Dear design office,

We build research robots to order for single university labs, and expect to sell about five a year of this one. We need a two-wheeled robot with legs that balances, changes its height and jumps onto steps. The labs use it indoors on hard floors to develop control software, so falls are routine and it must get up by itself.

It has to pass between desks 400 mm apart and be no longer than 500 mm at any height it stands at. Crouched, it must fit under a 350 mm shelf. From there it must raise its body by at least 300 mm. One person carries it up stairs, so it should weigh no more than 12 kg ready to run.

It should drive at 7 km/h and hold a steady climb on a 10 degree ramp. In a jump the wheels should rise 300 mm off the floor. Allow for 250 N on each tyre in a landing.

It must run for 1.5 hours; from the labs' typical work we reckon on an average of 150 W at the drives. Keep every supply below 60 V DC. The batteries are charged outside the robot. A stop button must cut the drives and leave the computer running.

The labs' software runs on a mini PC of 115 x 111 x 51 mm, with a supply of 12 to 19 V, which must fit inside with its plugs in.

Our shop has lathes, mills, sheet-metal tools, filament printers, a nylon powder printer with a room of 165 x 165 x 300 mm, and an electronics bench. We buy in castings, mouldings, springs, heat treatment, grinding, bare circuit boards and drives.

Kind regards

**Design reasoning**

**What the legs have to do**

I design for 11.3 kg, so each wheel carries 55 N standing. A jump must lift the mass through the leg's stroke and then 0.3 m further: 11.3 × 9.81 × (0.35 + 0.3) = 72 J before losses. The ramp takes 111 N × sin 10° = 19 N, or 0.75 N m at each wheel of 78 mm radius. The hard load is 250 N at a tyre in landing.

**One motor per leg, and the wheel stays under the body**

A single swinging arm is simplest. With a body that stands 153 mm above the hip and a wheel of 78 mm radius, a 350 mm crouch puts the wheel 119 mm below the hip, and the 300 mm rise takes it to 419. The arm must be that long, and crouched the wheel would stand 402 mm to one side. The robot could not balance through the stroke. A second motor at each knee would solve that, but with two more 1.0 kg actuators the robot comes to about 12.5 kg even without guide links and springs, which is too much.

I therefore use a four-bar leg: body, 226 mm thigh, 225 mm shank, and a 232 mm guide link from the body to a knee 60 mm beyond the inner joint. One hip motor drives it through 60.7 degrees. The wheel rises 350 mm and stays within about 12 mm of the hip's plumb line. Fully stretched, the guide link is still 21 degrees short of its dead centre.

**Crouching under 350 mm**

A wheel in the same plane as the 102 mm hip tube could come no nearer than 51 + 78 = 129 mm to the hip. With 78 mm below and 153 mm above, the robot would be 360 mm high. So the wheel passes outside the thigh, and the shank nests inside the thigh's open fork. The thigh's hub ends 146 mm from the middle, the wheel motor's sensor board starts at 152, and the tyres end at 180.

**Hip torque and the knee spring**

Fully crouched, the wheel moves 0.62 m per radian of hip, so half the weight asks for 34 N m. The bought series-elastic actuator gives 40 N m at its peak but only 15 lasting. A torsion spring at the inner joint gives 6.1 N m there and turns 2.8 times as fast as the hip, which is worth 17 N m. That leaves 17.3 N m, less 6.7 for the 1.1 kg of motor, axle, bearings, encoder and tyre at each wheel, whose weight the hip doesn't carry: about 11 N m to hold.

In a jump the two hips can give 2 × 40 × 1.06 rad = 85 J and the springs 14 J more, against the 72 J needed. The actuator's elastic element stands between landing shocks and its gear.

The thigh's fork is held on both sides of the hip: on the actuator's output, and on a 6001 bearing that turns on a 12 mm axle through the trunk.

**Wheels without gears**

Gear play would disturb the balancing, so a 90 mm outer-rotor motor drives each wheel directly: 1 N m lasting, 3.5 peak. The rotor sits in an aluminium bell on a live steel axle, whose inboard end turns the encoder. The two 6001 bearings are 38 mm apart, and the tyre's middle lies only 5 mm outside the outer one, which therefore carries 250 × 43 / 38 = 283 N.

**Nylon frames, metal joints**

At ten thighs a year, moulding tools make no sense. Milled aluminium would need each of these open, splayed trusses cut from a large block or built up. I sinter frames, links, rims and covers in PA12, and then bore or ream the seats. The 329 mm shank lies 25 degrees aslant in the powder printer.

Nylon creeps under screws, so the screws of the hip frames' sides, actuators, thighs and stator carriers bear on steel sleeves. Each leg pivot is clamped through pin, steel bushes, inner rings and spacer, with no nylon in the stack. Two sleeves of each hip frame also act as dowels in the trunk, 76 mm apart. The hip's 40 N m puts 526 N on each, about 35 MPa in the trunk's shallow holes. They must go deeper unless a fatigue test shows that the nylon bears it.

**Where the leg stops**

Both ends of travel meet polyurethane pads. Crouched, the shank's foot meets the hip frame's tube, so a hard landing goes from the wheel into the frame and bypasses links and gear. Stretched, the guide link's eye meets a pad on the thigh, which stops the knee itself. I estimate 1,200 N there from an unbraked leg at full speed.

**Body, batteries and stopping**

The trunk carries the batteries in front, the computer on a deck behind them, and the hip axle below. The computer has 1 mm each side between the hip frames' walls, and 0.5 beside their tray posts. Two hoops and a front rail take the falls.

Four 11.1 V, 5 Ah packs in series give 44.4 V, and 50.4 V full. Four-cell packs would reach 67 V and break the limit. A separate 14.8 V pack feeds the computer and the radio stop's receiver, so the stop button can open the drives' switch and contactor and leave the computer on. All packs slide out behind the left side shell.

**Cables through a folding leg**

Motor, encoder and distance-sensor cables leave the deck together, run in a free loop past the hip to the middle of the thigh, loop round the inner joint and follow the shank. The hip loop is 238 mm long; the stretched leg needs 220. Printed fingers take the cable ties. The distance sensors sit at the shanks' feet and are tilted up in the crouch, because the crouched robot balances nose-down.

**Building and servicing it**

Each wheel unit is built up and screwed to its shank. The actuator enters its hip frame from inboard, and the thigh goes onto its output. With the leg stretched and the spring nearly slack, the joints are pinned. Both complete legs then slide onto the trunk's axle and dowel holes. Computer, power board, wheel controllers, hoops and panels follow, then the packs, and the side shells last.

**Check against the brief**

- Width 400 mm: met, 360 over the tyres.
- Length 500 mm: met, about 463 at worst, crouched and balancing nose-down.
- Crouched height 350 mm: met, 310 with the body level and about 332 when it balances 14 degrees nose-down. Rise 300 mm: met, 350.
- Mass 12 kg: met at the design mass of 11.3, of which the pieces make 11.0 and the leads and the power board's components about 0.3. Not shown with the larger packs asked for below: about 11.7 leaves out the longer cage, face, hoops and rail, which must be drawn and summed. A jump then takes 75 J and the crouch 12 N m a hip; the first robot must be weighed.
- 7 km/h: met; the wheel drive's 273 rpm gives 8.0.
- Ramp: met, 0.75 N m of 1 lasting.
- Jump of 300 mm: to be tested. The energy suffices on paper, but torque falls with speed, and lift-off at 2.4 m/s asks for at least 10 of the hips' 12 rad/s. The stroke must be worked out with their torque curve before release.
- Landing at 250 N: to be tested. The crouched wheel clears the thigh by about 6 mm, and I estimate that 2.5 remain under this load. The stresses in thigh and shank must be worked out first.
- Surviving falls and getting up from them: to be tested. How it rises from its side, where the legs only swing level with the floor, is still to be worked out.
- 1.5 hours: narrowly missed. 222 Wh / 150 W = 1.48 h, with no reserve. To keep a fifth in the cells, the four packs must grow to 6.4 Ah (225 Wh / 0.8 / 44.4 V = 6.34), which costs about 0.4 kg and a larger battery cage. With the same cells each pack is 32 mm thick instead of 25, so the cage gets 14 mm longer. Power board, face, hoops and rail have to move forward with it, and the balance in the crouch has to be worked out again. The computer's pack keeps a fifth only if computer, radio receiver and contactor coil average 1.35 A, which takes 1.5 h × 1.35 A / 0.8 = 2.53 Ah. It has 2.6; the common 2.2 would last only 1.3 h. At the computer's listed 22 W they draw 1.69 A and need 3.2 Ah, so the average must be measured before this pack is settled.
- Below 60 V: met, 50.4 full; a brake chopper is to hold the rail under 54. Full packs stand 0.4 V above the wheel controllers' nominal 50 V, which their supplier must accept.
- Computer inside, charging outside, separate stop: met; the computer's plugs end 26 mm before the top cover's back.
- Five a year: met without moulds or dies.

Two weak spots stay unsolved. The open fork leaves the leg soft sideways, an estimated 22 mm at the tyre for 50 N: its trusses must get stiffer, or the labs must tell us what side load they expect. The other is worse. The hips have no brakes, so the robot sinks and falls over when the drives are cut, within reach of whoever pressed the button. It therefore has a second stop on a hand-held radio. The receiver stands on the battery cage's roof beside the contactor, and its two contacts open the same switch and contactor, also when its signal is lost. The labs are to stop the robot with the radio, from out of its reach; for whoever presses the button on the body, the fall remains an open hazard until the hips get brakes, which must be fitted in under 12 kg.

The model that follows still has the smaller packs for the drives. We will release it for building only when the larger ones are in it.

design.py (build123d, millimetres) builds the pieces and their assembly, and ends with product, the parts list, where each made piece names the folder of its shop programs. Its other words: bodies: what moves as one, the first standing still; joins: how the copies of a body hold; joints: a tree, each at 0 in the pose drawn; stops: copies that meet at the end of a range; loops: pins that close a linkage; rolls: how it runs on the floor; springs: their two ends; cables: drawn only; order: each copy with the way it comes from, and how far; show: about six seconds of the product at work; along: threaded on before the wire is fixed; in_place: wound, tied or threaded where it sits; yearly: how many are made in a year; spec: the ratings, loads, sizes and flows of such a product; drives: what moves each axis; balances: it walks, flies, swims or balances. Part 1 of 4:

FILE: design.py
"""A two-wheeled jumping robot: two hip actuators, two four-bar legs with knee springs, two hub motors."""

import math
from functools import cache

from build123d import *


# Body and leg pieces are drawn in side view: X runs backward (or along the link), Y upward, and Z, called w,
# outward from the robot's middle on its left side. Their origin is the axis that the piece hangs on, but the shank's is the wheel's axis.

# ---------------------------------------------------------------- linkage
WIDTH = 360
THIGH = 226  # hip to inner joint
SHANK = 225  # wheel to inner joint
KNEE = 60  # inner joint to knee, in line with the shank
GUIDE = 232  # pin joint to knee
PIN_REACH, PIN_ANGLE = 106, 45  # pin joint, from the hip
HIP_ANGLE = 91  # thigh from the hip-to-pin line, as it stands
HIP_CROUCHED, HIP_STRETCHED = 55.5, 116.2  # 310 and 660 high; stretched, the knee is 21 degrees short of its dead centre
TYRE_D, TYRE_WIDE = 156, 26
TOP = 153  # top of the hoops above the hip


def polar(radius, angle, about=(0, 0)):
    return about[0] + radius * math.cos(math.radians(angle)), about[1] + radius * math.sin(math.radians(angle))


def heading(start, end):
    return math.degrees(math.atan2(end[1] - start[1], end[0] - start[0]))


def linkage(hip_angle):
    """Inner joint, knee and wheel axis, from the hip."""
    inner = polar(THIGH, PIN_ANGLE - hip_angle)
    span = math.dist(inner, PIN_JOINT)
    shank = heading(inner, PIN_JOINT) - math.degrees(math.acos((KNEE**2 + span**2 - GUIDE**2) / (2 * KNEE * span)))
    return inner, polar(KNEE, shank, inner), polar(-SHANK, shank, inner)


PIN_JOINT = polar(PIN_REACH, PIN_ANGLE)
INNER_JOINT, KNEE_JOINT, WHEEL_AXIS = linkage(HIP_ANGLE)
THIGH_ANGLE = PIN_ANGLE - HIP_ANGLE
SHANK_ANGLE = heading(WHEEL_AXIS, INNER_JOINT)
GUIDE_ANGLE = heading(PIN_JOINT, KNEE_JOINT)
HIP_HEIGHT = TYRE_D / 2 - WHEEL_AXIS[1]

# ---------------------------------------------------------------- standard parts
CLEAR = {2: 2.4, 2.5: 2.9, 3: 3.4, 4: 4.5, 5: 5.5}  # clearance holes
INSERT_LONG = {2: 4, 2.5: 4, 3: 5, 4: 8}  # brass heat-set inserts
B608 = (8, 22, 7, 12.5, 18)  # bore, outside, width, inner ring, housing shoulder
B6001 = (12, 28, 8, 17.1, 24)
LEAD_IN = 0.5
TIGHT, TIGHT_IN_METAL = 0.09, 0.015  # interference of the bearing seats
FLOAT, FLOAT_IN_METAL = 0.3, 0.1  # one seat of each pair is so much deeper, so that the nut clamps the spacer and not the balls
LIMITER_D, WASHER = {4: 6, 5: 7}, (4.3, 9, 0.8)  # steel sleeves and M4 washers under the loaded screws
SEAM = 1  # between sintered pieces that meet end to end
SUNK_HEAD = 2.24  # ISO 10642 head, in diameters
PAD_WIDE, PAD_HIGH, PAD_SUNK, PAD_GAP = 20, 8, 2, 0.1  # polyurethane stop pads, their pockets, and their gap at the software limits
PAD_ROOM = 4.5  # left between shank and hip frame when the pad is met

# ---------------------------------------------------------------- pivots
BOSS_D, BOSS_EDGE = 31, 1.5
PIVOT_D, PIVOT_PLAY, PIVOT_HEAD, PIVOT_THREAD = 8, 0.02, (13, 4.5), (6, 10.5)
PIVOT_SOCKET, PIVOT_RELIEF, PIVOT_DRAW = (4, 3), (4.6, 2), 1.4  # hexagon socket, thread relief, room to clamp
HEAD_WELL, NUT_WELL, FORK_GAP = 14, 17, 1  # wells for head and nut; from each cheek to the eye
# Each pivot is clamped through metal alone: head, collar bush, inner ring, spacer, inner ring, plain bush, washer and nut, at 4 N m
BUSH_D, BUSH_TIGHT, BUSH_PROUD, BUSH_EDGE = 11, 0.08, 0.3, 0.3  # the reamed hole in each cheek, the interference, how far a bush stands out of its well's floor, chamfer
COLLAR_BUSH, PLAIN_BUSH, BUSH_COLLAR = 9.5, 10, (15, 12, 0.4)  # lengths; the collar's outside, its land on the inner ring, and its rim
EYE, SHANK_W = (84, 124), (65, 143)  # the bearing eye in the knee and the pin joint; the same in the inner joint
SHORT_SEATS, LONG_SEATS = [(w0 - PLAIN_BUSH, w1 + COLLAR_BUSH) for w0, w1 in (EYE, SHANK_W)]  # where washer and head bear
SPACER = (8.2, 12)  # bore, outside
WAIST, WHEEL_WAIST, FUNNEL = 12.8, 17, 4.5  # bores between two bearings, which centre the spacer until the shaft is in; depth of the carrier's lead-in

# ---------------------------------------------------------------- hip
ACTUATOR_D, ACTUATOR_W = 95, (41, 55, 117)  # rear face, seam of the driver cover, mounting face
ACTUATOR_PILOT, ACTUATOR_BORE = (72, 123), 8
PILOT_SEAT = (ACTUATOR_PILOT[0] + 0.05, ACTUATOR_PILOT[1] - ACTUATOR_W[2] + 0.6)  # bored in the hip frame: diameter, depth
ACTUATOR_SCREWS, ACTUATOR_SEAT = [polar(42, 22.5 + 45 * k) for k in range(8)], 122
ACTUATOR_PLUGS = [(-38, 0), (-36, 11), (-36, -11)]  # supply, and two for the bus
PLUG_D, PLUG_W = 9, 30
OUTPUT_D, OUTPUT_W = 60, 130
HIP_SCREWS = [polar(14, 60 * k) for k in range(6)]
HIP_DOWELS, DOWEL = [polar(20.5, 90), polar(20.5, 270)], (6, 12, 5)  # diameter, length, standing out
HIP_PILOT, PILOT_PLAY = (ACTUATOR_BORE, DOWEL[1]), 0.03  # a pin in the output's bore centres the thigh
HIP_AXLE, HIP_AXLE_BORE = (12, 60), 11.92  # an h8 pin, tight in the trunk, on which the thighs' bearings slide

# ---------------------------------------------------------------- thigh
HUB_D, HUB_OUTER, HUB_INNER, HUB_SEAT = 52, (OUTPUT_W, 146), (20, 34), 140  # the crouching wheel passes 6 or more outside the thigh, and a landing of 250 N takes up half of that
THIGH_PLATE = 12
THIGH_SIDES = [(27, 56), (135, 156)]  # middle of each side truss at the hip and at the inner joint
THIGH_FORK = [(46, 64), (144, 164)]
THIGH_OUTLINE = [(-6, 15, 4), (10, 42, 25), (44, 51, 50), (THIGH, 9, 4)]  # upper half: along, across, radius
THIGH_WINDOWS = [
    [(31, 0, 4), (78, 33, 5), (118, 0, 3), (78, -33, 5)],
    [(134, 0, 3), (150, 14, 3), (202, 0, 1.5), (150, -14, 3)],
    [(101, -26, 1.5), (137, -18, 1.5), (124, -7, 2)],
]
THIGH_FLUTES = [((11, 26), (31, 40), (66, 40)), ((20, 19), (38, 32), (66, 35)), ((27, 10), (43, 23), (63, 29))]
THIGH_STRUT, THIGH_BEAM = (72, 36, 9), (120, 15.5, 25)  # strut and torsion beam between the trusses: along, across, diameter
BEAM_BORE, BEAM_MOUTH = 18, 11  # each side of the stop's arm the beam is a tube, open through its truss
THIGH_RIB = (54, 43.5, 2), (THIGH - 4, 5, 4.4), 7  # on the outside of each chord: along, across and off the truss's middle at both ends; diameter
STOP_HEAD, STOP_ROOT = (PAD_WIDE + 4, 6), 30  # width of the stretch stop's arm and head, and the head's floor; length of solid beam at the arm's root
THIGH_PEG = (133, 27), (135, 36), 4  # on the upper chord: root, tip, diameter
THIGH_SADDLES = [(126, -2)]  # the cables run free from the deck to here

# ---------------------------------------------------------------- shank
SHANK_PLATE = 10
SHANK_SIDES = [(84, 70), (122, 137)]  # at the wheel and at the inner joint
SHANK_EYE = 12  # length of each bearing boss
SHANK_CHORD = 30
SHANK_OUTLINE = [(48, 33.5, 30), (70, 36, 40), (SHANK + 28, 36, 50), (SHANK + KNEE + 11, 12, 10)]
SHANK_STARTS = [[(32, 27, 4)], [(-4, 19, 4), (28, 27, 30)]]
SHANK_WINDOWS = [
    [(78, -24, 2.5), (156, -24, 2.5), (113, 25, 2.5)],
    [(121, 24, 2.5), (162, -23, 2.5), (192, 24, 2.5)],
    [(169, -24, 2), (214, -24, 2), (200, 19, 2)],
    [(236, 21, 2.5), (246, 0, 8), (236, -21, 2.5), (269, -13, 6), (269, 13, 6)],
]
SHANK_LOW_WINDOWS = [[(41, -18, 3), (70, -23, 3), (105, 24, 2.5), (66, 24, 20), (41, 18, 3)], [(29, -13, 3), (70, -23, 3), (105, 24, 2.5), (66, 24, 20), (29, 13, 3)]]
SHANK_CROSS, SHANK_UPPER_CROSS = (58, 138), (166, 214)  # the X on the front and on the back; a second on the back, behind the spring
SHANK_TIES = [(46, 26, 6), (46, -26, 6), (162, -SHANK_CHORD, 7), (258, -24, 8)]
SHANK_HORN, HORN_D = [(40, 24, 82), (23, 21, 89), (13, 19.5, 112)], 8.4
SHANK_SADDLES = [(87, -6), (146, -6)]
SHANK_TILT = 25  # it lies aslant in the printer
FOOT_D, FOOT_W = 52, (108, 138)
FOOT_SCREWS = [polar(21, a) for a in (25, 125, 235, 335)]  # uneven, so the carrier fits one way
FOOT_WALL, FOOT_SEAT, FOOT_PAD_W = 6, 115, 120
ENCODER_BORE, ENCODER_SPIGOT = 12.1, (9, 12.05, 1.5)  # in the encoder's base; bore, outside and height of the spigot that centres it

# ---------------------------------------------------------------- guide link
GUIDE_PLATE = 11
GUIDE_SIDES = [(76.5, 90), (131.5, 118)]
GUIDE_EYE_D = 29
GUIDE_FORK = [(70, 83), (125, 138)]
GUIDE_OUTLINE = [(4, 5.5, 3), (63, 15.5, 200), (GUIDE - 63, 15.5, 200), (GUIDE - 4, 5.5, 3)]
GUIDE_WINDOW = [(23, 0, 1.5), (65, 7.5, 60), (105, 7.5, 3), (113, 0, 3), (105, -7.5, 3), (65, -7.5, 60)]
GUIDE_WINDOWS = [GUIDE_WINDOW, [(GUIDE - a, -b, r) for a, b, r in GUIDE_WINDOW]]
GUIDE_LACING, LACING_D = [(22, 4.5), (66, 11.5), (GUIDE / 2, 12), (GUIDE - 66, 11.5), (GUIDE - 22, 4.5)], 5.2

# ---------------------------------------------------------------- knee spring
# Wire of grade DH to EN 10270-1, Rm 1710, shot peened. 45 N mm a degree: 0.5 N m stretched, 3 as it stands, 6.1 crouched, where it leaves the hip 11 N m at most to hold.
# At the inner fibre that is 80 to 920 MPa, against 1060 that peened wire bears for a million strokes
SPRING_WIRE, SPRING_D, SPRING_PITCH, SPRING_TURNS = 4.2, 40, 4.35, 9
SPRING_W = 85.6  # where the coil starts
SPRING_LEGS = (92, 62)  # on the thigh, on the shank
SPRING_EYE = (4.7, 8.5, 6, 4)  # each leg passes through an eye: bore, outside, length, and how far the leg stands out
SPRING_SPLAY = 11  # the upper leg dips under the guide link's eye
SPRING_PRELOAD = 66  # degrees wound up as it stands
SPRING_WRAP = 360 * SPRING_TURNS + THIGH_ANGLE + 180 + SPRING_SPLAY - SHANK_ANGLE
SPRING_RISE = SPRING_PITCH * SPRING_WRAP / 360
SLEEVE, SLEEVE_EDGE = (12.5, 32, 53), 1  # bore, outside, length

# ---------------------------------------------------------------- wheel
CARRIER_STEPS = [(33, 120, 138), (50, 138, 152), (44, 152, 157), (39.9, 157, 166)]  # spigot, neck, board seat, stator seat with room for glue
CARRIER_W = (CARRIER_STEPS[0][1], CARRIER_STEPS[-1][2])
CARRIER_TAPPED, SPIGOT_PLAY = 8.5, 0.04
HALL_D, HALL_W, HALL_PLUG = 92, (152, 153.6), (38, 0)
STATOR_D, STATOR_BORE, STATOR_W, STATOR_TEETH = 78, 40, (157, 168), 24
ROTOR_D, ROTOR_W, ROTOR_POLES = 90, (155, 170), 22
BELL_D, BELL_W, BELL_WALL, BELL_STEP = 95, (154.5, 177), 4, 85
BELL_PILOT, ROTOR_BOND = 12, ROTOR_D + 0.1  # bores for the axle and, with room for glue, the rotor
BELL_SLOT = (21, 36, 3)  # radius, degrees, width
BELL_HOLES = [(*polar(28, 60 + 120 * k), 3) for k in range(3)] + [(*polar(36, 40 + 120 * k + 40 * j), 2) for k in range(3) for j in range(2)]
AXLE_SCREWS = [polar(13, 60 + 120 * k) for k in range(3)]
AXLE_STEPS = [(7.98, 93, 112), (10, 112, 120.5), (11.99, 120.5, 166), (16, 166, 167), (35, 167, 173), (11.98, 173, 176.5)]
AXLE_RELIEF, AXLE_PITCH, AXLE_HOLE = (8.4, 1.5), 1, (8, 7)  # M10 x 1 for a thin nut to ISO 8675
AXLE_FLAT = (3.5, 7.5)  # for the code wheel's set screw: from the axis, length
RIM_BED, RIM_FLANGES, RIM_LIP, RIM_W = 102, (106, 108), 83, (154, WIDTH / 2)
RIM_SCREWS, RIM_LUG, RIM_BLEND = [polar(37.5, 120 * k) for k in range(3)], 16, 3
RIM_FLANGE, TYRE_BORE = 3, 98  # the tyre is stretched onto the rim
ENCODER_SIZE, ENCODER_SCREWS = (41, 30, 18), [(0, 9.5), (0, -9.5)]
SET_SCREW, SET_SCREW_HIGH, KEY_HOLES = (3, 3), 11.5, (135, 225)  # in the code wheel's hub; degrees at which a key reaches it
BRACKET_REACH, BRACKET_WIDE, BRACKET_DEEP = (15.5, 38), (24, 29), 21
BRACKET_SCREWS, BRACKET_LEAD = [(20, -7.5), (20, 7.5)], [(32, 13), (20, 21)]
BRACKET_AIM = 155  # from the shank: the sensor looks level when the robot crouches to jump, and balances 9 to 14 degrees nose-down
BRACKET_DROP, BRACKET_LUG = 6, 10  # the beam runs so far below the axle; a lug on the foot takes the lower screw
BRACKET_FRAME = Rot(0, 0, BRACKET_AIM) * Pos(0, BRACKET_DROP)
SENSOR_SIZE, SENSOR_SCREWS = (5, 16, 22), (-8, 8)

# ---------------------------------------------------------------- frames
TUBE_D, TUBE_W = 102, (78, 126)
EAR = [(-46, 12, 1), (-55, 42, 2), (-8, 50, 1)]
FIN = [(-7, 48), (-4, 57.5, 1), (21, 45)], 118, 123  # on top of the tube: outline, faces
BROW = (33, 48, 2.5), (80, 135)  # a swell of the flange over the output: radii and height; angles
LUG_STRUTS = [((8, 47), (71, 82), 9), ((45, 15), (73, 72), 12)]  # root, tip, diameter
LUG_GUSSET = [(20, 57), (72, 57), (72, 67), (54, 68, 18), (42, 90), (20, 90)]  # from the shelf into the lug's inner web: along, outward
LUG_SHIELD = [(50, 60), (85, 60, 4), (85, 80, 5), (74, 90), (50, 90)], 54, 57  # closes the shell's opening before the guide link's inner cheek: up, outward; faces
RAIL_D = 12
RAIL = [(-131, -34, 40), (-128, -33, 58), (-116, -29, 78), (-94, -25, 95), (-66, -19, 105), (-44, -14, 108)]
TRUNK_W, SPINE = 56, 5
DECK_Z, DECK_Y = (54, 58), (-53, 131)
FLOOR_Z = (-26, -23)
CAGE_Y, CAGE_Z = (-113, -110, -56, DECK_Y[0]), (-15, 79, 82)  # walls; pack bed, roof: 4 more than the packs each way, which foam takes up
CAGE_STOP = (17, 41), 4  # a bar across the right ends of the packs: heights, thickness
STRAP_SLOT, STRAP_EAR = (22, 4), (59, 67)  # each strap has this way; start of the slot and end of the ears on roof and floor
CRADLE_WALL, CRADLE_PLAY, CRADLE_REAR = 2, 1, 15  # for the computer's pack: walls and floor, play a side, height of the rear wall
SHELF_Z, SHELF_W = 50, 44
FRAME_SCREWS, FRAME_SEAT = [(-51, 49), (120, 45), (-50, -27)], 64  # they draw each hip frame against the trunk's side
FRAME_BOSS = (12, 40)  # diameter and start of the bosses
FRAME_GRIP = 5.97  # the reamed holes in the hip frame, in which the sleeves are tight
DOWEL_RELIEF = (7.2, 1)  # at the bottom of each sleeve's hole, for the reamer to run out in
FRAME_DOWEL, FRAME_SLACK = 4, (PILOT_PLAY, 1, PILOT_PLAY)  # each screw's sleeve reaches so far into the trunk, down to its insert, with this play: the front two are dowels
BEAM_Y, BEAM_Z = (CAGE_Y[2], -44), (-33, -20)  # ties the hips together against the wheels' leverage
BEAM_BRACKET, BEAM_BLEND = [(-47, -6), (-56.5, -18, 4), (-56.5, -33.5, 6), (-30, -33.5)], (132, 104)  # outline; cone that blends it into the tube
FLOOR_SCREW, FLOOR_PAD = (-118, 24), 4  # along, outward
DUCT, DUCT_WINDOW = (-19.3, 12), (13, 7.4)  # height and w of the hip's supply lead; its windows pass an XT30 plug, 10.2 x 5.2
BUS_HOLE = ACTUATOR_PLUGS[2]  # in the spine
CABLE_SLOT, LEG_SLOT = (96, -36), (-40, 13.5)  # in the deck: along, outward
SIDE_WALL, SHELF_FRONT = (-43.5, 19, 113.5, 58.5, 61.5), -48  # front, back, top, faces
TRAY_SCREW, TRAY_POST = (23.5, 62.5), 9  # on a post behind each side wall: along, outward

# ---------------------------------------------------------------- hoops and covers
HOOP_D = 12.5
HOOP_R, HOOP_TOP = 100, TOP - HOOP_D / 2
HOOP_CENTRE = (-51, HOOP_TOP - HOOP_R)
HOOP_FOOT, HOOP_TAIL, HOOP_CORNER = (-128, -25), (135.5, DECK_Z[1]), 22
HOOP_W, HOOP_LEAN = 60, 0.08  # at the hip's height; the hoops part toward the top
HOOP_SEAT, HOOP_HOLE = 8, 4.8  # the holes are coarse, since the two M4 screws stand far apart
HOOP_TILT = 40  # it lies aslant in the printer
PANEL_WALL, PANEL_SET, PANEL_GAP = 2, 0, 1  # wall, set back from the hoop's middle, gap to the hoop
FACE_SCREWS = [polar(HOOP_R - 10, a, HOOP_CENTRE) for a in (104, 192)]
COVER_SCREWS = [(-42, HOOP_TOP - 10), (HOOP_TAIL[0] - 10, 82)]
SHELL_SCREWS = [polar(HOOP_R - 11, a, HOOP_CENTRE) for a in (152, 208)] + [(-22, HOOP_TOP - 11), (HOOP_TAIL[0] - 11, 108)]
SWITCH_Z, SWITCH_WELL, SWITCH_HOLE = 71, (22, 3), 16.4
SWITCH_BACK, SWITCH_LUGS = (13, 14.5, 24), (8, 30)  # behind the seat: end of the thread, diameter and end of the contact block; spread and end of the lugs
WINDOW_Z, WINDOW = 34, (38, 20, 7)
STOP_ANGLE, STOP_WELL = 124, (27, 3)
SHELL_WALL, SHELL_SET = 2.2, 2.5
SHELL_R, SHELL_BULGE = 90, 64
SHELL_HOLE, SHELL_WELL, SHELL_LUG = 4, 6.6, (11, 17)  # coarse holes, since the screws stand far apart; half width and reach of the top lug
SHELL_ROWS = [  # behind the dome: along, bottom, top, bulge, height of the ridge; height and depth of the scoop under it, and of the vale over it
    (-52, -43, 137, 62, 48, (46, 0), (78, 9)), (-33, -43, 137, 57, 58, (40, 2), (92, 18)), (-14, -42, 137, 53, 72, (42, 5), (105, 22)),
    (5, -38, 137, 52, 85, (52, 12), (116, 21)), (24, -30, 137, 51, 95, (64, 24), (124, 17)), (44, -18, 137, 48, 103, (75, 32), (130, 12)),
    (64, -4, 137, 43, 109, (83, 32), (134, 7)), (84, 12, 137, 36, 113, (88, 25), (136, 3)), (102, 30, 137, 27, 114, (89, 15), (136, 0)),
    (116, 48, 135, 17, 113, (90, 6), (136, 0)), (126, 66, 126, 7, 106, (90, 0), (136, 0)),
]
SCOOP_HALF, VALE_HALF = 25, 21
SHELL_EDGE = [(-150, -26), (-58, -7, 12), (-58, 44, 3), (-24, 55, 10), (6, 59, 10), (18, 61, 10), (42, 74, 8), (53, 94, 12), (97, 94, 12), (120, 78, 6), (122, 71), (140, 71), (140, -70), (-150, -70)]

# ---------------------------------------------------------------- electrics, all
PACK, LOGIC_PACK, LOGIC_PACK_Y = (25, 45, 145), (33, 35, 115), -60.5
LOGIC_PACK_Z = CAGE_Z[2] + STRAP_SLOT[1] + CRADLE_WALL  # the cradle's floor
PACKS = [(CAGE_Y[1] + PACK[0] + y * PACK[0] / 2, CAGE_Z[0] + PACK[1] * z, 90 + 90 * y) for y, z in ((-1, 0.5), (1, 0.5), (1, 1.5), (-1, 1.5))]  # along, up, turn: the plugs keep off the strap
PACK_PLUG, PACK_PLUG_Y, PACK_POLES = (8, 16, 15), 6.5, 7.2  # an XT60 pair on each pack's left end
BALANCE_PLUG, BALANCE_Z = (6, 10, 8), 15  # the pack's own balance plug, under its cap
STRAP_Y, STRAP = CAGE_Y[1] + PACK[0], (20, 2.5)
PACK_PAD = (40, 30, 6)  # soft foam, squeezed to 4, and to 2 by the largest packs
CONTACTOR_SIZE, CONTACTOR_AT, CONTACTOR_EAR = (28, 28, 25), (-97, CAGE_Z[2] + 4, 31), (8, 2)  # its armature moves sideways, across the shock of landing
CONTACTOR_SCREWS, CONTACTOR_POLES, RECEPTACLE = [(-18, 0), (18, 0)], (9, 18), (18, 8, 5)  # its poles: from its middle, height; an insulated locking receptacle on each
RECEIVER_SIZE, RECEIVER_AT, RECEIVER_LEAD = (42, 26, 22), (-98, CAGE_Z[2], -34), 16  # of the radio stop, stuck to the cage's roof; height of its lead
PC_SIZE, PC_Y, PC_FEET = (111, 51, 115), 21.5, 3
PC_PLUG_Z, PC_PLUG_W, USB_W = 101, 40, 19
USB_PLUG, BARREL_PLUG = (30, 8, 16), 10  # a USB-A plug with its strain relief, as it stands out of its port; the supply's is as long
PC_SCREWS = [(PC_Y + y, w) for y in (-47.5, 47.5) for w in (-16, 16)]
DRIVER_SIZE, DRIVER_AT, DRIVER_W, DRIVER_PLUG_PITCH = (59.5, 58.5, 33), (-13, 84), 63.5, 14
DRIVER_SCREWS = [(DRIVER_AT[0] + y, DRIVER_AT[1] + z) for y in (-26, 26) for z in (-25.5, 25.5)]
MCU_SIZE, MCU_AT = (69, 53), (106, 62, 8.5)
MCU_USB, USB_B_PLUG = (-39.5, 11), (16, 14, 20)  # mouth of its USB-B socket; the angled plug, whose lead leaves upward
MCU_ROW, MCU_HEADER, HEADER_PITCH = 24.13, 8.5, 2.54  # the Arduino Uno R3's sockets: place, height, pitch
MCU_HEADERS = {"power": (-6.35, -1, 8), "analogue": (16.51, -1, 6), "high": (-15.49, 1, 10), "low": (11.43, 1, 8)}  # first pin, which row, pins
MCU_SCREWS, MCU_REST = [(-20.3, -24.1), (31.8, -19.1), (31.8, 8.9)], (-19, 22)  # three of its holes; the fourth has no room for a spacer, and a post bears that corner
SHIELD_EDGES, SHIELD_HOLE, SHIELD_SPACER = ((-24.2, 36), (-28, 26.5)), 3.2, (3.2, 5, 12)  # the shield stops short of the USB socket
SHIELD_Z, LATCH_PLUG = 1.6 + SHIELD_SPACER[2], 8.9  # its underside above the microcontroller's; where the leads enter its JST GH plugs
SHIELD_SOCKETS = {"left sensor": (-8.5, -14), "right sensor": (-8.5, -5), "run": (-8.5, 4), "inertial unit": (-14, 14)}
IMU_SIZE, IMU_AT, IMU_SCREWS = (22, 22, 9), (72, 41), [(-8.5, -8.5), (8.5, 8.5)]
ADAPTER_SIZE, ADAPTER_AT = (52, 16, 36), (37, 27)  # along and outward
BUS_PLUG, BUS_PLUG_W = (10, 9, 12), 36
TRAY_WALL, TRAY_HOLE, TRAY_ARM, BARB = 2, 4, (10, 1.6), 0.6
BOARD_SIZE, BOARD_AT = (108, 86, 1.6), (-117, 32)
BOARD_EDGES = (-26, BOARD_SIZE[1] - 26)  # lower and upper, from its origin
BOARD_SCREWS, BOARD_HOLE, BOARD_CORNER = [(x, y) for x in (-50, 50) for y in (-22, 44)], 3.5, 2
BOARD_POSTS, BOARD_WINDOW = [(-40, 27), (0, 15), (34, 36)], 20  # they bear the push on its headers; the main switch's lugs reach into the window
INLET, COMPUTER_INLET, WHEEL_OUTLET, HIP_OUTLET = -8.5, 30, 9, DUCT[1]  # along the board's edges
BOARD_HEADERS = {"main": (29, 29, 11.5), "stop": (22, 44, 9.6), "contactor": (31.5, 44, 9.6), "radio": (-31.5, 44, 9.6), "computer": (40.5, 43.5, 11.4), "run": (-42, 22, 8.9), "display": (36, 18.5, 9.6)}  # place, and where the lead enters
INLET_HIGH, OUTLET_HIGH = 5.6, 4.1  # where the leads enter, above the board's underside
DISPLAY_SIZE, DISPLAY_SCREWS = (56, 24, 5), (-24, 24)
BUNDLE, SADDLE, TIE = 10, (6, 3, 10), (3.6, 1)  # a leg's three cables; width, thickness and length of the fingers that they are tied to; the cable tie
LOOM_Z, LOOM_TIES = 126.5, (-2, 76)  # the leads that run forward over the computer are tied to both ends of the tray

CUT = Mode.SUBTRACT


# ================================================================ features
def rod(start, end, d, mode=Mode.ADD):
    """A round bar, or with CUT a hole, between two points."""
    way = Vector(end) - Vector(start)
    with BuildSketch(Plane(start, z_dir=way)) as section:
        Circle(d / 2)
    extrude(section.sketch, amount=way.length, mode=mode)


def bosses(places, w0, w1, d, mode=Mode.ADD):
    """Round bosses or holes that run outward."""
    with BuildSketch(Plane.XY.offset(min(w0, w1))) as section:
        with Locations(*places):
            Circle(d / 2)
    extrude(section.sketch, amount=abs(w1 - w0), mode=mode)


def block(xs, ys, zs, mode=Mode.ADD, r=0):
    """A block between three pairs of limits; r rounds its edges along Z."""
    with BuildSketch(Plane.XY.offset(min(zs))) as section:
        with Locations((sum(xs) / 2, sum(ys) / 2)):
            size = abs(xs[1] - xs[0]), abs(ys[1] - ys[0])
            RectangleRounded(*size, r) if r else Rectangle(*size)
    extrude(section.sketch, amount=abs(zs[1] - zs[0]), mode=mode)


def outline(points):
    """A face from its corners, each with or without a radius."""
    with BuildSketch() as face:
        with BuildLine():
            Polyline(*[p[:2] for p in points], close=True)
        make_face()
        for x, y, r in (p for p in points if len(p) > 2):
            fillet(face.vertices().sort_by_distance((x, y, 0))[0], r)
    return face.sketch


def prism(points, w0, w1, mode=Mode.ADD, plane=Plane.XY):
    extrude(plane.offset(w0) * outline(points), amount=w1 - w0, dir=plane.z_dir, mode=mode)


def turned(profile, mode=Mode.ADD, plane=Plane.XY):
    """A profile of (diameter, height) turned about the plane's normal."""
    section = plane * Plane.XZ.location * outline([(p[0] / 2, *p[1:]) for p in profile])
    revolve(section, Axis(plane.origin, plane.z_dir), mode=mode)


def seat(at, into, d, depth, lead=LEAD_IN):
    """A flat-bottomed bore with a lead-in, from a point on a face."""
    turned([(0, 0), (d + 2 * lead, 0), (d, lead), (d, depth), (0, depth)], CUT, Plane(at, z_dir=into))


def insert_hole(at, into, size, more=1.5):
    rod(at, Vector(at) + Vector(into) * (INSERT_LONG[size] + more), size + 1, CUT)


def countersink(at, size, depth):
    """For an ISO 10642 screw, from outboard."""
    head, hole = SUNK_HEAD * size, CLEAR[size]
    cone = 0.62 * size * (head - hole) / (head - size)
    turned([(0, 0), (head, 0), (hole, cone), (hole, depth), (0, depth)], CUT, Plane(at, z_dir=(0, 0, -1)))


def side_w(side, length, along):
    """The middle of a splayed side truss, so far along its link."""
    return side[0] + (side[1] - side[0]) * along / length


def side_plane(side, length):
    return Plane((0, 0, side[0]), x_dir=(length, 0, side[1] - side[0]), z_dir=(side[0] - side[1], 0, length))


@cache
def truss(half_outline, windows, thick, edge):
    """A flat truss, symmetric in outline, with rounded members."""
    with BuildPart() as plate:
        with BuildSketch():
            add(outline([(a, -b, r) for a, b, r in half_outline] + list(half_outline[::-1])))
            for window in windows:
                add(outline(window), mode=CUT)
        extrude(amount=thick / 2, both=True)
        fillet(plate.faces().filter_by(Plane.XY).edges(), edge)
    return plate.part


def side_truss(side, length, half_outline, windows, thick, edge):
    add(side_plane(side, length) * truss(tuple(half_outline), tuple(map(tuple, windows)), thick, edge))


def saddle(place):
    """A finger beside the leg's cables, with a lip at its tip. The cables run along Z, and their tie lies at the origin."""
    wide, thick, long = SADDLE
    section = [(x * wide / 2, -BUNDLE / 2 - y) for x, y in ((-1, thick), (1, thick), (1, 0), (-1, 0))]
    prism(section, -0.6 * long, 0.4 * long, plane=place)
    prism([(1.4 * x, y) for x, y in section], 0.25 * long, 0.4 * long, plane=place)


def saddle_foot(place):
    """Holds a saddle off a truss, with room for the tie under it."""
    wide, thick, long = SADDLE
    prism([(x * wide / 2, -BUNDLE / 2 - y) for x, y in ((-1, thick + 5), (1, thick + 5), (1, 0), (-1, 0))], -0.8 * long, -0.3 * long, plane=place)


def spring_eye(leg, anchor):
    """An eye round a leg of the knee spring, on a web that reaches so far along Y. The leg runs along Z and presses toward Y."""
    bore, outside, long, _ = SPRING_EYE
    hole = leg.from_local_coords((0, (SPRING_WIRE - bore) / 2, 0))
    prism([(-outside / 2, -outside / 2 - 0.3, 4), (outside / 2, -outside / 2 - 0.3, 4), (outside / 2, anchor), (-outside / 2, anchor)], -long / 2, long / 2, plane=leg)
    rod(hole - leg.z_dir * long, hole + leg.z_dir * long, bore, CUT)


def pad_pocket(place):
    half = PAD_WIDE / 2 + 0.3
    prism([(-half, -half), (half, -half), (half, half), (-half, half)], 0, PAD_HIGH, CUT, place)


def bearing_eye(at, w0, w1):
    """Seats for two 608 bearings, each against a shoulder; from each a funnel leads into the waist."""
    for w, way, deep in ((w0, 1, B608[2] + FLOAT), (w1, -1, B608[2])):
        seat((*at, w), (0, 0, way), B608[1] - TIGHT, deep)
        turned([(0, deep), (B608[4], deep), (B608[4], deep + 1), (WAIST + 2, deep + 1), (WAIST, deep + 2), (0, deep + 2)], CUT, Plane((*at, w), z_dir=(0, 0, way)))
    bosses([at], w0, w1, WAIST, CUT)


def fork(at, cheeks, seats):
    """Two cheeks for the bushes of a pivot pin, with wells for its head and its lock nut. Collar and head locate the outer cheek;
    the plain bush lies flush while the eye goes in, and the nut draws it on until it meets the inner ring."""
    (w0, w1), (w2, w3) = cheeks
    turned([(0, w0), (BOSS_D, w0, BOSS_EDGE), (BOSS_D, w1), (0, w1)], plane=Plane((*at, 0)))
    turned([(0, w2), (BOSS_D, w2), (BOSS_D, w3, BOSS_EDGE), (0, w3)], plane=Plane((*at, 0)))
    seat((*at, w0), (0, 0, 1), NUT_WELL, seats[0] + BUSH_PROUD - w0)
    seat((*at, w3), (0, 0, -1), HEAD_WELL, w3 - seats[1] + BUSH_PROUD)
    bosses([at], w0, w3, BUSH_D, CUT)


def mirrored(left):
    with BuildPart() as right:
        add(mirror(left, Plane.XY, mode=Mode.PRIVATE))
    return right.part


def tilted(piece, turn):
    """The piece as it lies in the printer."""
    with BuildPart() as lying:
        add(piece.solid().transform_shape(Matrix(turn.wrapped.Transformation())))
    return lying.part


# ================================================================ legs
SADDLE_HIGH = BUNDLE / 2 + SADDLE[1] + 2  # the cables' middle above the truss


def thigh_saddle(along, across):
    return along, across, side_w(THIGH_SIDES[0], THIGH, along) - THIGH_PLATE / 2 - SADDLE_HIGH


def shank_saddle(along, across):
    return along, across, side_w(SHANK_SIDES[0], SHANK, along) + SHANK_PLATE / 2 + SADDLE_HIGH


def saddle_place(point, side, length, way):
    """Where the tie lies, beyond the saddle's foot; way is 1 on the outboard face of a truss."""
    face = side_plane(side, length)
    return Plane(Vector(point) + face.x_dir * 0.55 * SADDLE[2], x_dir=(0, way, 0), z_dir=face.x_dir)


THIGH_TIE_PLACES = [saddle_place(thigh_saddle(*p), THIGH_SIDES[0], THIGH, -1) for p in THIGH_SADDLES]
SHANK_TIE_PLACES = [saddle_place(shank_saddle(*p), SHANK_SIDES[0], SHANK, 1) for p in SHANK_SADDLES]
DECK_TIE_PLACES = [Plane((LEG_SLOT[0], DECK_Z[1] + 0.5 * SADDLE[2], s * LEG_SLOT[1]), x_dir=(-s, 0, 0), z_dir=(0, 1, 0)) for s in (1, -1)]
LOOM_TIE_PLACES = [Plane((y, LOOM_Z, 0), x_dir=(0, 0, -way), z_dir=(way, 0, 0)) for y, way in zip(LOOM_TIES, (-1, 1))]


def stretch_stop():
    """The back of the pad on the thigh that the guide link's eye meets: it stops the knee itself, square to its way."""
    inner, knee, _ = linkage(HIP_STRETCHED)
    angle = heading(inner, knee) - PIN_ANGLE + HIP_STRETCHED
    back = polar(GUIDE_EYE_D / 2 + PAD_GAP + PAD_HIGH, angle + 90, polar(KNEE, angle, (THIGH, 0)))
    return Plane((*back, sum(EYE) / 2), x_dir=(0, 0, 1), z_dir=(*polar(1, angle - 90), 0))


def crouched_hip():
    """The hip's axis, seen from the crouching shank: its distance and its angle."""
    inner, _, wheel = linkage(HIP_CROUCHED)
    return math.hypot(*wheel), heading(wheel, (0, 0)) - heading(wheel, inner)


def crouch_stop():
    """The back of the pad on the shank's foot that meets the hip frame's tube: a hard landing goes straight from the wheel into the frame."""
    reach, angle = crouched_hip()
    return Plane((*polar(reach - TUBE_D / 2 - PAD_GAP - PAD_HIGH, angle), FOOT_PAD_W), x_dir=(0, 0, 1), z_dir=(*polar(1, angle), 0))


def spring_leg(along):
    """A point of the spring's upper leg, on the thigh."""
    return *polar(along, 180 + SPRING_SPLAY, polar(SPRING_D / 2, 90 + SPRING_SPLAY, (THIGH, 0))), SPRING_W


@cache
def make_thigh_left():
    inner, outer = THIGH_SIDES
    (a0, b0, _), (a1, b1, beam) = THIGH_STRUT, THIGH_BEAM
    stop, (head, floor) = stretch_stop(), STOP_HEAD
    with BuildPart() as thigh:
        for side in THIGH_SIDES:
            side_truss(side, THIGH, THIGH_OUTLINE, THIGH_WINDOWS, THIGH_PLATE, 2.5)
        # Flutes run from each hub into the chords.
        with BuildSketch() as flutes:
            for arc in THIGH_FLUTES:
                SlotArc(Edge.make_three_point_arc(*arc), 2.2)
            mirror(about=Plane.XZ)
        extrude(side_plane(outer, THIGH).offset(THIGH_PLATE / 2 - 1.2) * flutes.sketch, amount=2, dir=(0, 0, 1), mode=CUT)
        extrude(side_plane(inner, THIGH).offset(1.2 - THIGH_PLATE / 2) * flutes.sketch, amount=2, dir=(0, 0, -1), mode=CUT)
        *rib, d = THIGH_RIB
        for side, out in ((inner, -1), (outer, 1)):
            for way in (1, -1):
                rod(*[(a, way * b, side_w(side, THIGH, a) + out * off) for a, b, off in rib], d)
        # The bracing keeps to the upper half: the crouching shank nests below it.
        for a, b, d in (THIGH_STRUT, THIGH_BEAM):
            rod((a, b, side_w(inner, THIGH, a)), (a, b, side_w(outer, THIGH, a)), d)
        for one, other, d in ((inner, outer, 7), (outer, inner, 7.4)):
            rod((a0 + 4, b0 - 1.5, side_w(one, THIGH, a0)), (a1 - 6, b1 + 6, side_w(other, THIGH, a1)), d)
        # Arm and head for the stretch stop.
        heel = [tuple(stop.from_local_coords((0, s * (head / 2 - 1), -floor / 2)))[:2] for s in (1, -1)]
        prism([(a1, b1 + beam / 2 - 1.5), (a1, b1 - beam / 2 + 1.5), *sorted(heel, reverse=True)], stop.origin.Z - head / 2, stop.origin.Z + head / 2)
        prism([(x * head / 2, y * head / 2, 2) for x, y in ((-1, -1), (1, -1), (1, 1), (-1, 1))], -floor, PAD_SUNK, plane=stop)
        pad_pocket(stop)
        # Eye for the spring's leg, on a nose of the beam.
        _, wide, long, beyond = SPRING_EYE
        eye = spring_leg(SPRING_LEGS[0] - beyond - long / 2)
        block((a1, eye[0] + long / 2), (b1 - 6, b1 + 3), (SPRING_W - wide / 2, SPRING_W + wide / 2))
        spring_eye(Plane(eye, x_dir=(0, 0, -1), z_dir=(*polar(1, SPRING_SPLAY), 0)), b1 - eye[1])
        for side, out in ((inner, -1), (outer, 1)):
            root, w = stop.origin.Z + out * STOP_ROOT / 2, side_w(side, THIGH, a1)
            bosses([(a1, b1)], root, w - out * 3, BEAM_BORE, CUT)
            bosses([(a1, b1)], root, w + out * THIGH_PLATE, BEAM_MOUTH, CUT)
        for place in THIGH_TIE_PLACES:
            saddle(place)
            saddle_foot(place)
        root, tip, d = THIGH_PEG
        rod(*[(*p, side_w(inner, THIGH, root[0])) for p in (root, tip)], d)
        # Hubs.
        w0, w1 = HUB_OUTER
        turned([(0, w0), (HUB_D, w0), (HUB_D, w1, 1.5), (0, w1)])
        bosses([(0, 0)], w0 - 3, w0, OUTPUT_D + 3, CUT)
        seat((0, 0, w0), (0, 0, 1), HIP_PILOT[0] + PILOT_PLAY, w1 - w0)
        bosses(HIP_SCREWS, w0, w1, LIMITER_D[5], CUT)
        bosses(HIP_SCREWS, HUB_SEAT, w1, 9, CUT)
        with BuildSketch(Plane.XY.offset(w0)):  # the dowels lie in radial slots
            with Locations(*HIP_DOWELS):
                SlotOverall(DOWEL[0] + 1.3, DOWEL[0] + 0.3, rotation=90)
        extrude(amount=DOWEL[2] + 2, mode=CUT)
        # The inner truss is dished, so that it passes the actuator while the outer hub is lifted over the dowels.
        dish = ACTUATOR_W[0] - DOWEL[2] - 0.5
        turned([(0, dish), (ACTUATOR_D - 9, dish), (ACTUATOR_D + 11, dish + 10), (0, dish + 10)], CUT)
        # The inner hubs' floors shut the hip axle in; a punch reaches the bearing through two holes.
        bosses([(0, 0)], *HUB_INNER, HUB_D)
        bosses([(0, 0)], HUB_INNER[0], HIP_AXLE[1] / 2 + 1, B6001[4], CUT)
        bosses([polar(B6001[4] / 2, a) for a in (90, 270)], HUB_INNER[0], HUB_INNER[1] + 2, 3, CUT)
        seat((0, 0, HUB_INNER[0]), (0, 0, 1), B6001[1] - TIGHT, B6001[2])
        fork((THIGH, 0), THIGH_FORK, LONG_SEATS)
    return thigh.part


def make_thigh_right():
    return mirrored(make_thigh_left())


@cache
def shank():
    inner, outer = SHANK_SIDES
    knee, joint = (SHANK + KNEE, 0), (SHANK, 0)
    with BuildPart() as leg:
        for side, start, low in zip(SHANK_SIDES, SHANK_STARTS, SHANK_LOW_WINDOWS):
            side_truss(side, SHANK, start + SHANK_OUTLINE, [low] + SHANK_WINDOWS, SHANK_PLATE, 2.5)
        for w0, w1 in ((SHANK_W[0] - 10, SHANK_W[0]), (SHANK_W[1], SHANK_W[1] + 10)):
            block((0, 2 * SHANK), (-50, 50), (w0, w1), CUT)
        for a, b, d in SHANK_TIES:
            rod((a, b, side_w(inner, SHANK, a)), (a, b, side_w(outer, SHANK, a)), d)
        a0, a1 = SHANK_CROSS
        for way in (1, -1):
            for one, other, d in ((inner, outer, 5.6), (outer, inner, 6)):
                rod((a0, way * (SHANK_CHORD - 2), side_w(one, SHANK, a0)), (a1, way * SHANK_CHORD, side_w(other, SHANK, a1)), d)
            # The inner chords curve round the encoder into the foot.
            horn = Edge.make_three_point_arc(*[(a, way * b, w) for a, b, w in SHANK_HORN])
            sweep(Face(Wire.make_circle(HORN_D / 2, Plane(horn @ 0, z_dir=horn % 0))), horn)
        a0, a1 = SHANK_UPPER_CROSS
        for one, other, d in ((inner, outer, 5.6), (outer, inner, 6)):
            rod((a0, -SHANK_CHORD, side_w(one, SHANK, a0)), (a1, -SHANK_CHORD, side_w(other, SHANK, a1)), d)
        # Eye for the spring's leg.
        _, _, long, beyond = SPRING_EYE
        spring_eye(Plane((SHANK - SPRING_LEGS[1] + beyond + long / 2, -SPRING_D / 2, SPRING_W + SPRING_RISE), x_dir=(0, 0, 1), z_dir=(1, 0, 0)), SHANK_CHORD - SPRING_D / 2)
        for place in SHANK_TIE_PLACES:
            saddle(place)
            saddle_foot(place)
        # Inner joint and knee.
        bosses([joint], SHANK_W[0], SHANK_W[0] + SHANK_EYE, BOSS_D)
        bosses([joint], SHANK_W[1] - SHANK_EYE, SHANK_W[1], BOSS_D)
        bearing_eye(joint, *SHANK_W)
        fork(knee, ((SHANK_W[0], EYE[0] - FORK_GAP), (EYE[1] + FORK_GAP, SHANK_W[1])), SHORT_SEATS)
        # Foot: pilot bore for the stator carrier, room for the axle nut, seats for encoder and bracket.
        w0, w1 = FOOT_W
        bosses([(0, 0)], w0, w1, FOOT_D)
        seat((0, 0, w1), (0, 0, -1), CARRIER_STEPS[0][0], w1 - CARRIER_W[0] + 0.5)
        bosses([(0, 0)], w0 + FOOT_WALL, w1, 21, CUT)
        bosses([(0, 0)], w0 + 2, w1, 11.5, CUT)
        bore, spigot, high = ENCODER_SPIGOT
        turned([(0, w0), (spigot, w0), (spigot, w0 - high + 0.3), (spigot - 0.6, w0 - high), (0, w0 - high)])
        bosses([(0, 0)], w0 - high, w1, bore, CUT)
        # Crouch stop, with room round it for the hip frame's tube.
        bosses([polar(*crouched_hip())], TUBE_W[0] - 3, TUBE_W[1] + 3, TUBE_D + 2 * PAD_ROOM, CUT)
        pad_pocket(crouch_stop())
        bosses(FOOT_SCREWS, w0, w1, LIMITER_D[4], CUT)
        bosses(FOOT_SCREWS, w0, FOOT_SEAT, 7.6, CUT)
        for screw in ENCODER_SCREWS:
            insert_hole((*screw, w0), (0, 0, 1), 2.5, 2.5)
        screws = [(BRACKET_FRAME * Pos(*screw, w0)).position for screw in BRACKET_SCREWS]
        rod(screws[1], screws[1] + (0, 0, BRACKET_LUG), BRACKET_LUG)
        for screw in screws:
            insert_hole(screw, (0, 0, 1), 3)
    return leg.part


def make_shank_left():
    return tilted(shank(), Rot(0, 0, SHANK_TILT))


def make_shank_right():
    return tilted(mirrored(shank()), Rot(0, 0, SHANK_TILT))


@cache
def make_guide_link():
    """Drawn about the middle of its eye, since both legs take the same link."""
    middle = sum(EYE) / 2
    sides = [(w0 - middle, w1 - middle) for w0, w1 in GUIDE_SIDES]
    with BuildPart() as link:
        for side in sides:
            side_truss(side, GUIDE, GUIDE_OUTLINE, GUIDE_WINDOWS, GUIDE_PLATE, 2)
        for way in (1, -1):
            for k, ((a0, b0), (a1, b1)) in enumerate(zip(GUIDE_LACING, GUIDE_LACING[1:])):
                one, other = sides[::way] if k % 2 else sides[::-way]
                rod((a0 + 2, way * b0, side_w(one, GUIDE, a0)), (a1 - 2, way * b1, side_w(other, GUIDE, a1)), LACING_D)
        rod((GUIDE / 2, 0, side_w(sides[0], GUIDE, GUIDE / 2)), (GUIDE / 2, 0, side_w(sides[1], GUIDE, GUIDE / 2)), 5)
        eye = [w - middle for w in EYE]
        bosses([(GUIDE, 0)], *eye, GUIDE_EYE_D)
        for w0, w1 in ((eye[0] - 3, eye[0]), (eye[1], eye[1] + 3)):
            bosses([(GUIDE, 0)], w0, w1, BOSS_D + 2, CUT)
        bearing_eye((GUIDE, 0), *eye)
        fork((0, 0), [(w0 - middle, w1 - middle) for w0, w1 in GUIDE_FORK], [w - middle for w in SHORT_SEATS])
    return link.part


def pivot_pin(seats):
    """A shoulder bolt. Its origin is under the head."""
    (head, high), (thread, long), (neck, wide) = PIVOT_HEAD, PIVOT_THREAD, PIVOT_RELIEF
    d, end = PIVOT_D - PIVOT_PLAY, seats[0] - seats[1] + PIVOT_DRAW
    with BuildPart() as pin:
        turned([(0, high), (head - 1, high), (head, high - 0.5), (head, 0), (d, 0), (d, end + LEAD_IN), (d - 2 * LEAD_IN, end), (neck, end), (neck, end - wide),
                (thread, end - wide), (thread, end - long + 0.7), (thread - 1.4, end - long), (0, end - long)])
        with BuildSketch(Plane.XY.offset(high)):
            RegularPolygon(PIVOT_SOCKET[0] / 2, 6, major_radius=False)
        extrude(amount=-PIVOT_SOCKET[1], mode=CUT)
        turned([(0, high), (PIVOT_SOCKET[0], high), (PIVOT_SOCKET[0], high - PIVOT_SOCKET[1] - 0.5), (0, high - PIVOT_SOCKET[1] - 1.2)], CUT)
    return pin.part


def make_short_pin():
    return pivot_pin(SHORT_SEATS)


def make_long_pin():
    return pivot_pin(LONG_SEATS)


def make_collar_bush():
    """Origin on the inner ring."""
    (collar, land, rim), d, e = BUSH_COLLAR, BUSH_D + BUSH_TIGHT, BUSH_EDGE
    with BuildPart() as bush:
        turned([(PIVOT_D, e), (PIVOT_D + 2 * e, 0), (land, 0), (collar, FORK_GAP - rim), (collar, FORK_GAP), (d, FORK_GAP), (d, COLLAR_BUSH - e), (d - 2 * e, COLLAR_BUSH),
                (PIVOT_D + 2 * e, COLLAR_BUSH), (PIVOT_D, COLLAR_BUSH - e)])
    return bush.part


def make_plain_bush():
    return tube(PIVOT_D, BUSH_D + BUSH_TIGHT, PLAIN_BUSH, BUSH_EDGE, BUSH_EDGE)


def tube(bore, outside, long, edge=0.3, lead=LEAD_IN):
    mouth = bore + 2 * lead
    with BuildPart() as piece:
        turned([(bore, lead), (mouth, 0), (outside - 2 * edge, 0), (outside, edge), (outside, long - edge), (outside - 2 * edge, long), (mouth, long), (bore, long - lead)])
    return piece.part


SHORT_SPACER = (*SPACER, EYE[1] - EYE[0] - 2 * B608[2])
LONG_SPACER = (*SPACER, SHANK_W[1] - SHANK_W[0] - 2 * B608[2])
WHEEL_SPACER = (12.2, 16, CARRIER_W[1] - CARRIER_W[0] - 2 * B6001[2])


def make_short_spacer():
    return tube(*SHORT_SPACER)


def make_long_spacer():
    return tube(*LONG_SPACER)


def make_wheel_spacer():
    return tube(*WHEEL_SPACER)


def make_spring_sleeve():
    return tube(*SLEEVE, SLEEVE_EDGE)


@cache
def make_spring_left():
    """It starts on +X, where the thigh's leg leaves, and winds clockwise."""
    coil = Edge.make_helix(SPRING_PITCH, SPRING_RISE, SPRING_D / 2, lefthand=True)
    stretches = 4 * SPRING_TURNS
    with BuildPart() as spring:
        quarters = Wire([coil.trim(k / stretches, (k + 1) / stretches) for k in range(stretches)])
        sweep(Face(Wire.make_circle(SPRING_WIRE / 2, Plane(coil @ 0, z_dir=coil % 0))), quarters, is_frenet=True)
        for end, way, long in zip((0, 1), (-1, 1), SPRING_LEGS):
            tip = spring.faces().filter_by(GeomType.PLANE).sort_by_distance(coil @ end)[0]
            extrude(tip, amount=long, dir=Vector((coil % end).X, (coil % end).Y, 0) * way)
    return spring.part


def make_spring_right():
    return mirrored(make_spring_left())

# ================================================================ wheels
def make_stator_carrier():
    (spigot, w0, w1), (neck, _, w2), (board, _, w3), (stator, _, w4) = CARRIER_STEPS
    spigot -= SPIGOT_PLAY
    with BuildPart() as carrier:
        turned([(0, w0), (spigot - 1, w0), (spigot, w0 + LEAD_IN), (spigot, w1), (neck - 1, w1), (neck, w1 + 0.5), (neck, w2), (board, w2), (board, w3),
                (stator, w3), (stator, w4 - LEAD_IN), (stator - 1, w4), (0, w4)])
        bosses([(0, 0)], w0, w4, WHEEL_WAIST, CUT)
        for w, way, deep in ((w0, 1, B6001[2] + FLOAT_IN_METAL), (w4, -1, B6001[2])):
            seat((0, 0, w), (0, 0, way), B6001[1] - TIGHT_IN_METAL, deep)
            turned([(0, deep), (B6001[4], deep), (B6001[4], deep + 1), (WHEEL_WAIST, deep + FUNNEL), (0, deep + FUNNEL)], CUT, Plane((0, 0, w), z_dir=(0, 0, way)))
        bosses(FOOT_SCREWS, w1, w1 + CARRIER_TAPPED, 4, CUT)
        bosses(FOOT_SCREWS, w1, w1 + CARRIER_TAPPED + 3, 3.3, CUT)
    return carrier.part


def make_rotor_bell():
    w0, w1 = BELL_W
    floor, bond = w1 - BELL_WALL, ROTOR_BOND
    radius, angle, wide = BELL_SLOT
    with BuildPart() as bell:
        turned([(0, w1), (BELL_D - 1, w1), (BELL_D, w1 - LEAD_IN), (BELL_D, w0), (bond + 1, w0), (bond, w0 + LEAD_IN), (bond, ROTOR_W[1]),
                (BELL_STEP, ROTOR_W[1]), (BELL_STEP, floor), (0, floor)])
        seat((0, 0, floor), (0, 0, 1), BELL_PILOT, BELL_WALL)
        with BuildSketch(Plane.XY.offset(floor)):
            for k in range(3):
                SlotArc(Edge.make_circle(radius, start_angle=120 * k + 360 - angle / 2, end_angle=120 * k + 360 + angle / 2), wide)
            for x, y, d in BELL_HOLES:
                with Locations((x, y)):
                    Circle(d / 2)
        extrude(amount=BELL_WALL, mode=CUT)
        bosses(RIM_SCREWS, floor, w1, 3, CUT)
        for screw in AXLE_SCREWS:
            countersink((*screw, w1), 4, BELL_WALL)
    return bell.part


def make_wheel_axle():
    (tail, w0, w1), (thread, _, w2), (journal, _, w3), (collar, _, w4), (flange, _, w5), (pilot, _, w6) = AXLE_STEPS
    neck, wide = AXLE_RELIEF
    with BuildPart() as axle:
        turned([(0, w0), (tail - 1, w0), (tail, w0 + LEAD_IN), (tail, w1), (thread - 1, w1), (thread, w1 + LEAD_IN), (thread, w2 - wide), (neck, w2 - wide), (neck, w2),
                (journal - 1, w2), (journal, w2 + LEAD_IN), (journal, w3), (collar, w3), (collar, w4), (flange, w4), (flange, w5), (pilot, w5),
                (pilot, w6 - LEAD_IN), (pilot - 1, w6), (AXLE_HOLE[0], w6), (AXLE_HOLE[0], w6 - AXLE_HOLE[1]), (0, w6 - AXLE_HOLE[1] - 1.45)])
        bosses(AXLE_SCREWS, w4, w5, 4, CUT)
        block((-tail, -AXLE_FLAT[0]), (-tail, tail), (w0, w0 + AXLE_FLAT[1]), CUT)
    return axle.part


def make_rim():
    w0, w1 = RIM_W
    inner, outer = RIM_FLANGES
    bore, face = BELL_D + 0.4, BELL_W[1]
    with BuildPart() as rim:
        turned([(bore + 1, w0), (inner, w0, 1), (inner, w0 + RIM_FLANGE), (RIM_BED, w0 + RIM_FLANGE), (RIM_BED, face), (outer, face), (outer, w1, 1.5),
                (RIM_LIP, w1), (RIM_LIP, face), (bore, face), (bore, w0 + LEAD_IN)])
        with BuildSketch(Plane.XY.offset(face)):
            for screw in RIM_SCREWS:
                with Locations(Pos(screw) * Rot(0, 0, heading((0, 0), screw))):
                    RectangleRounded(RIM_LUG, RIM_LUG + 2, 6)
        extrude(amount=w1 - face)
        roots = [edge for edge in rim.edges().filter_by(Axis.Z) if abs(math.hypot(edge.center().X, edge.center().Y) - RIM_LIP / 2) < 0.01]
        fillet(roots, RIM_BLEND)
        for screw in RIM_SCREWS:
            countersink((*screw, w1), 3, w1 - face)
    return rim.part


def make_tyre():
    w0, w1 = WIDTH / 2 - TYRE_WIDE, WIDTH / 2
    bead = RIM_W[0] + RIM_FLANGE, BELL_W[1]
    with BuildPart() as tyre:
        turned([(TYRE_BORE, bead[0]), (RIM_FLANGES[1] + 0.4, bead[0]), (RIM_FLANGES[1] + 8, w0, 6), (TYRE_D, w0, 12), (TYRE_D, w1, 12),
                (RIM_FLANGES[1] + 8, w1, 6), (RIM_FLANGES[1] + 0.4, bead[1]), (TYRE_BORE, bead[1])])
        for w in (w0, w1):  # a groove parts each side wall from the tread
            with Locations((0, 0, w)):
                Torus(TYRE_D / 2 - 14, 1, mode=CUT)
    return tyre.part


def sensor_plane():
    """The floor of the bracket's pocket."""
    return Plane((BRACKET_REACH[1] - SENSOR_SIZE[0] - 1, 0, BRACKET_DEEP / 2), x_dir=(0, 1, 0), z_dir=(1, 0, 0))


def make_sensor_bracket():
    """A hood for the distance sensor. It stands on the foot's inboard face and looks along +X."""
    (back, front), (narrow, broad) = BRACKET_REACH, BRACKET_WIDE
    _, high, wide = SENSOR_SIZE
    floor = sensor_plane().origin.X
    with BuildPart() as bracket:
        prism([(back, -narrow / 2, 3), (front, -broad / 2, 2), (front, broad / 2, 2), (back, narrow / 2, 3)], 0, BRACKET_DEEP)
        prism([(back, 6), (floor - 8, BRACKET_DEEP), (back, BRACKET_DEEP)], -broad, broad, CUT, Plane.XZ)
        block((floor, front), (-wide / 2 - 0.5, wide / 2 + 0.5), ((BRACKET_DEEP - high - 1) / 2, (BRACKET_DEEP + high + 1) / 2), CUT)
        bosses(BRACKET_SCREWS, 0, 3, CLEAR[3], CUT)
        bosses(BRACKET_SCREWS, 3, BRACKET_DEEP, 6.4, CUT)
        for y in SENSOR_SCREWS:
            rod((floor, y, BRACKET_DEEP / 2), (floor - 6, y, BRACKET_DEEP / 2), 1.7, CUT)
        (x0, z0), (x1, z1) = BRACKET_LEAD
        rod((x0 + 1.5, 0, z0 - 1), (x1, 0, z1), 5, CUT)  # for the sensor's lead
    return bracket.part


# ================================================================ frames
def hoop_w(z):
    return HOOP_W + HOOP_LEAN * z


def upright(y, w, z0, z1, d, mode=Mode.ADD):
    rod((y, z0, w), (y, z1, w), d, mode)


def plan_block(ys, ws, zs, mode=Mode.ADD, r=2):
    """A block with its upright edges rounded."""
    prism([(y, w, r) for y, w in ((ys[0], ws[0]), (ys[1], ws[0]), (ys[1], ws[1]), (ys[0], ws[1]))], -zs[1], -zs[0], mode, Plane.XZ)


def front_window(ws, zs, ys, r=5):
    """A window in a wall that faces forward."""
    prism([(z, w, r) for z, w in ((zs[0], ws[0]), (zs[1], ws[0]), (zs[1], ws[1]), (zs[0], ws[1]))], *ys, CUT, Plane.YZ)
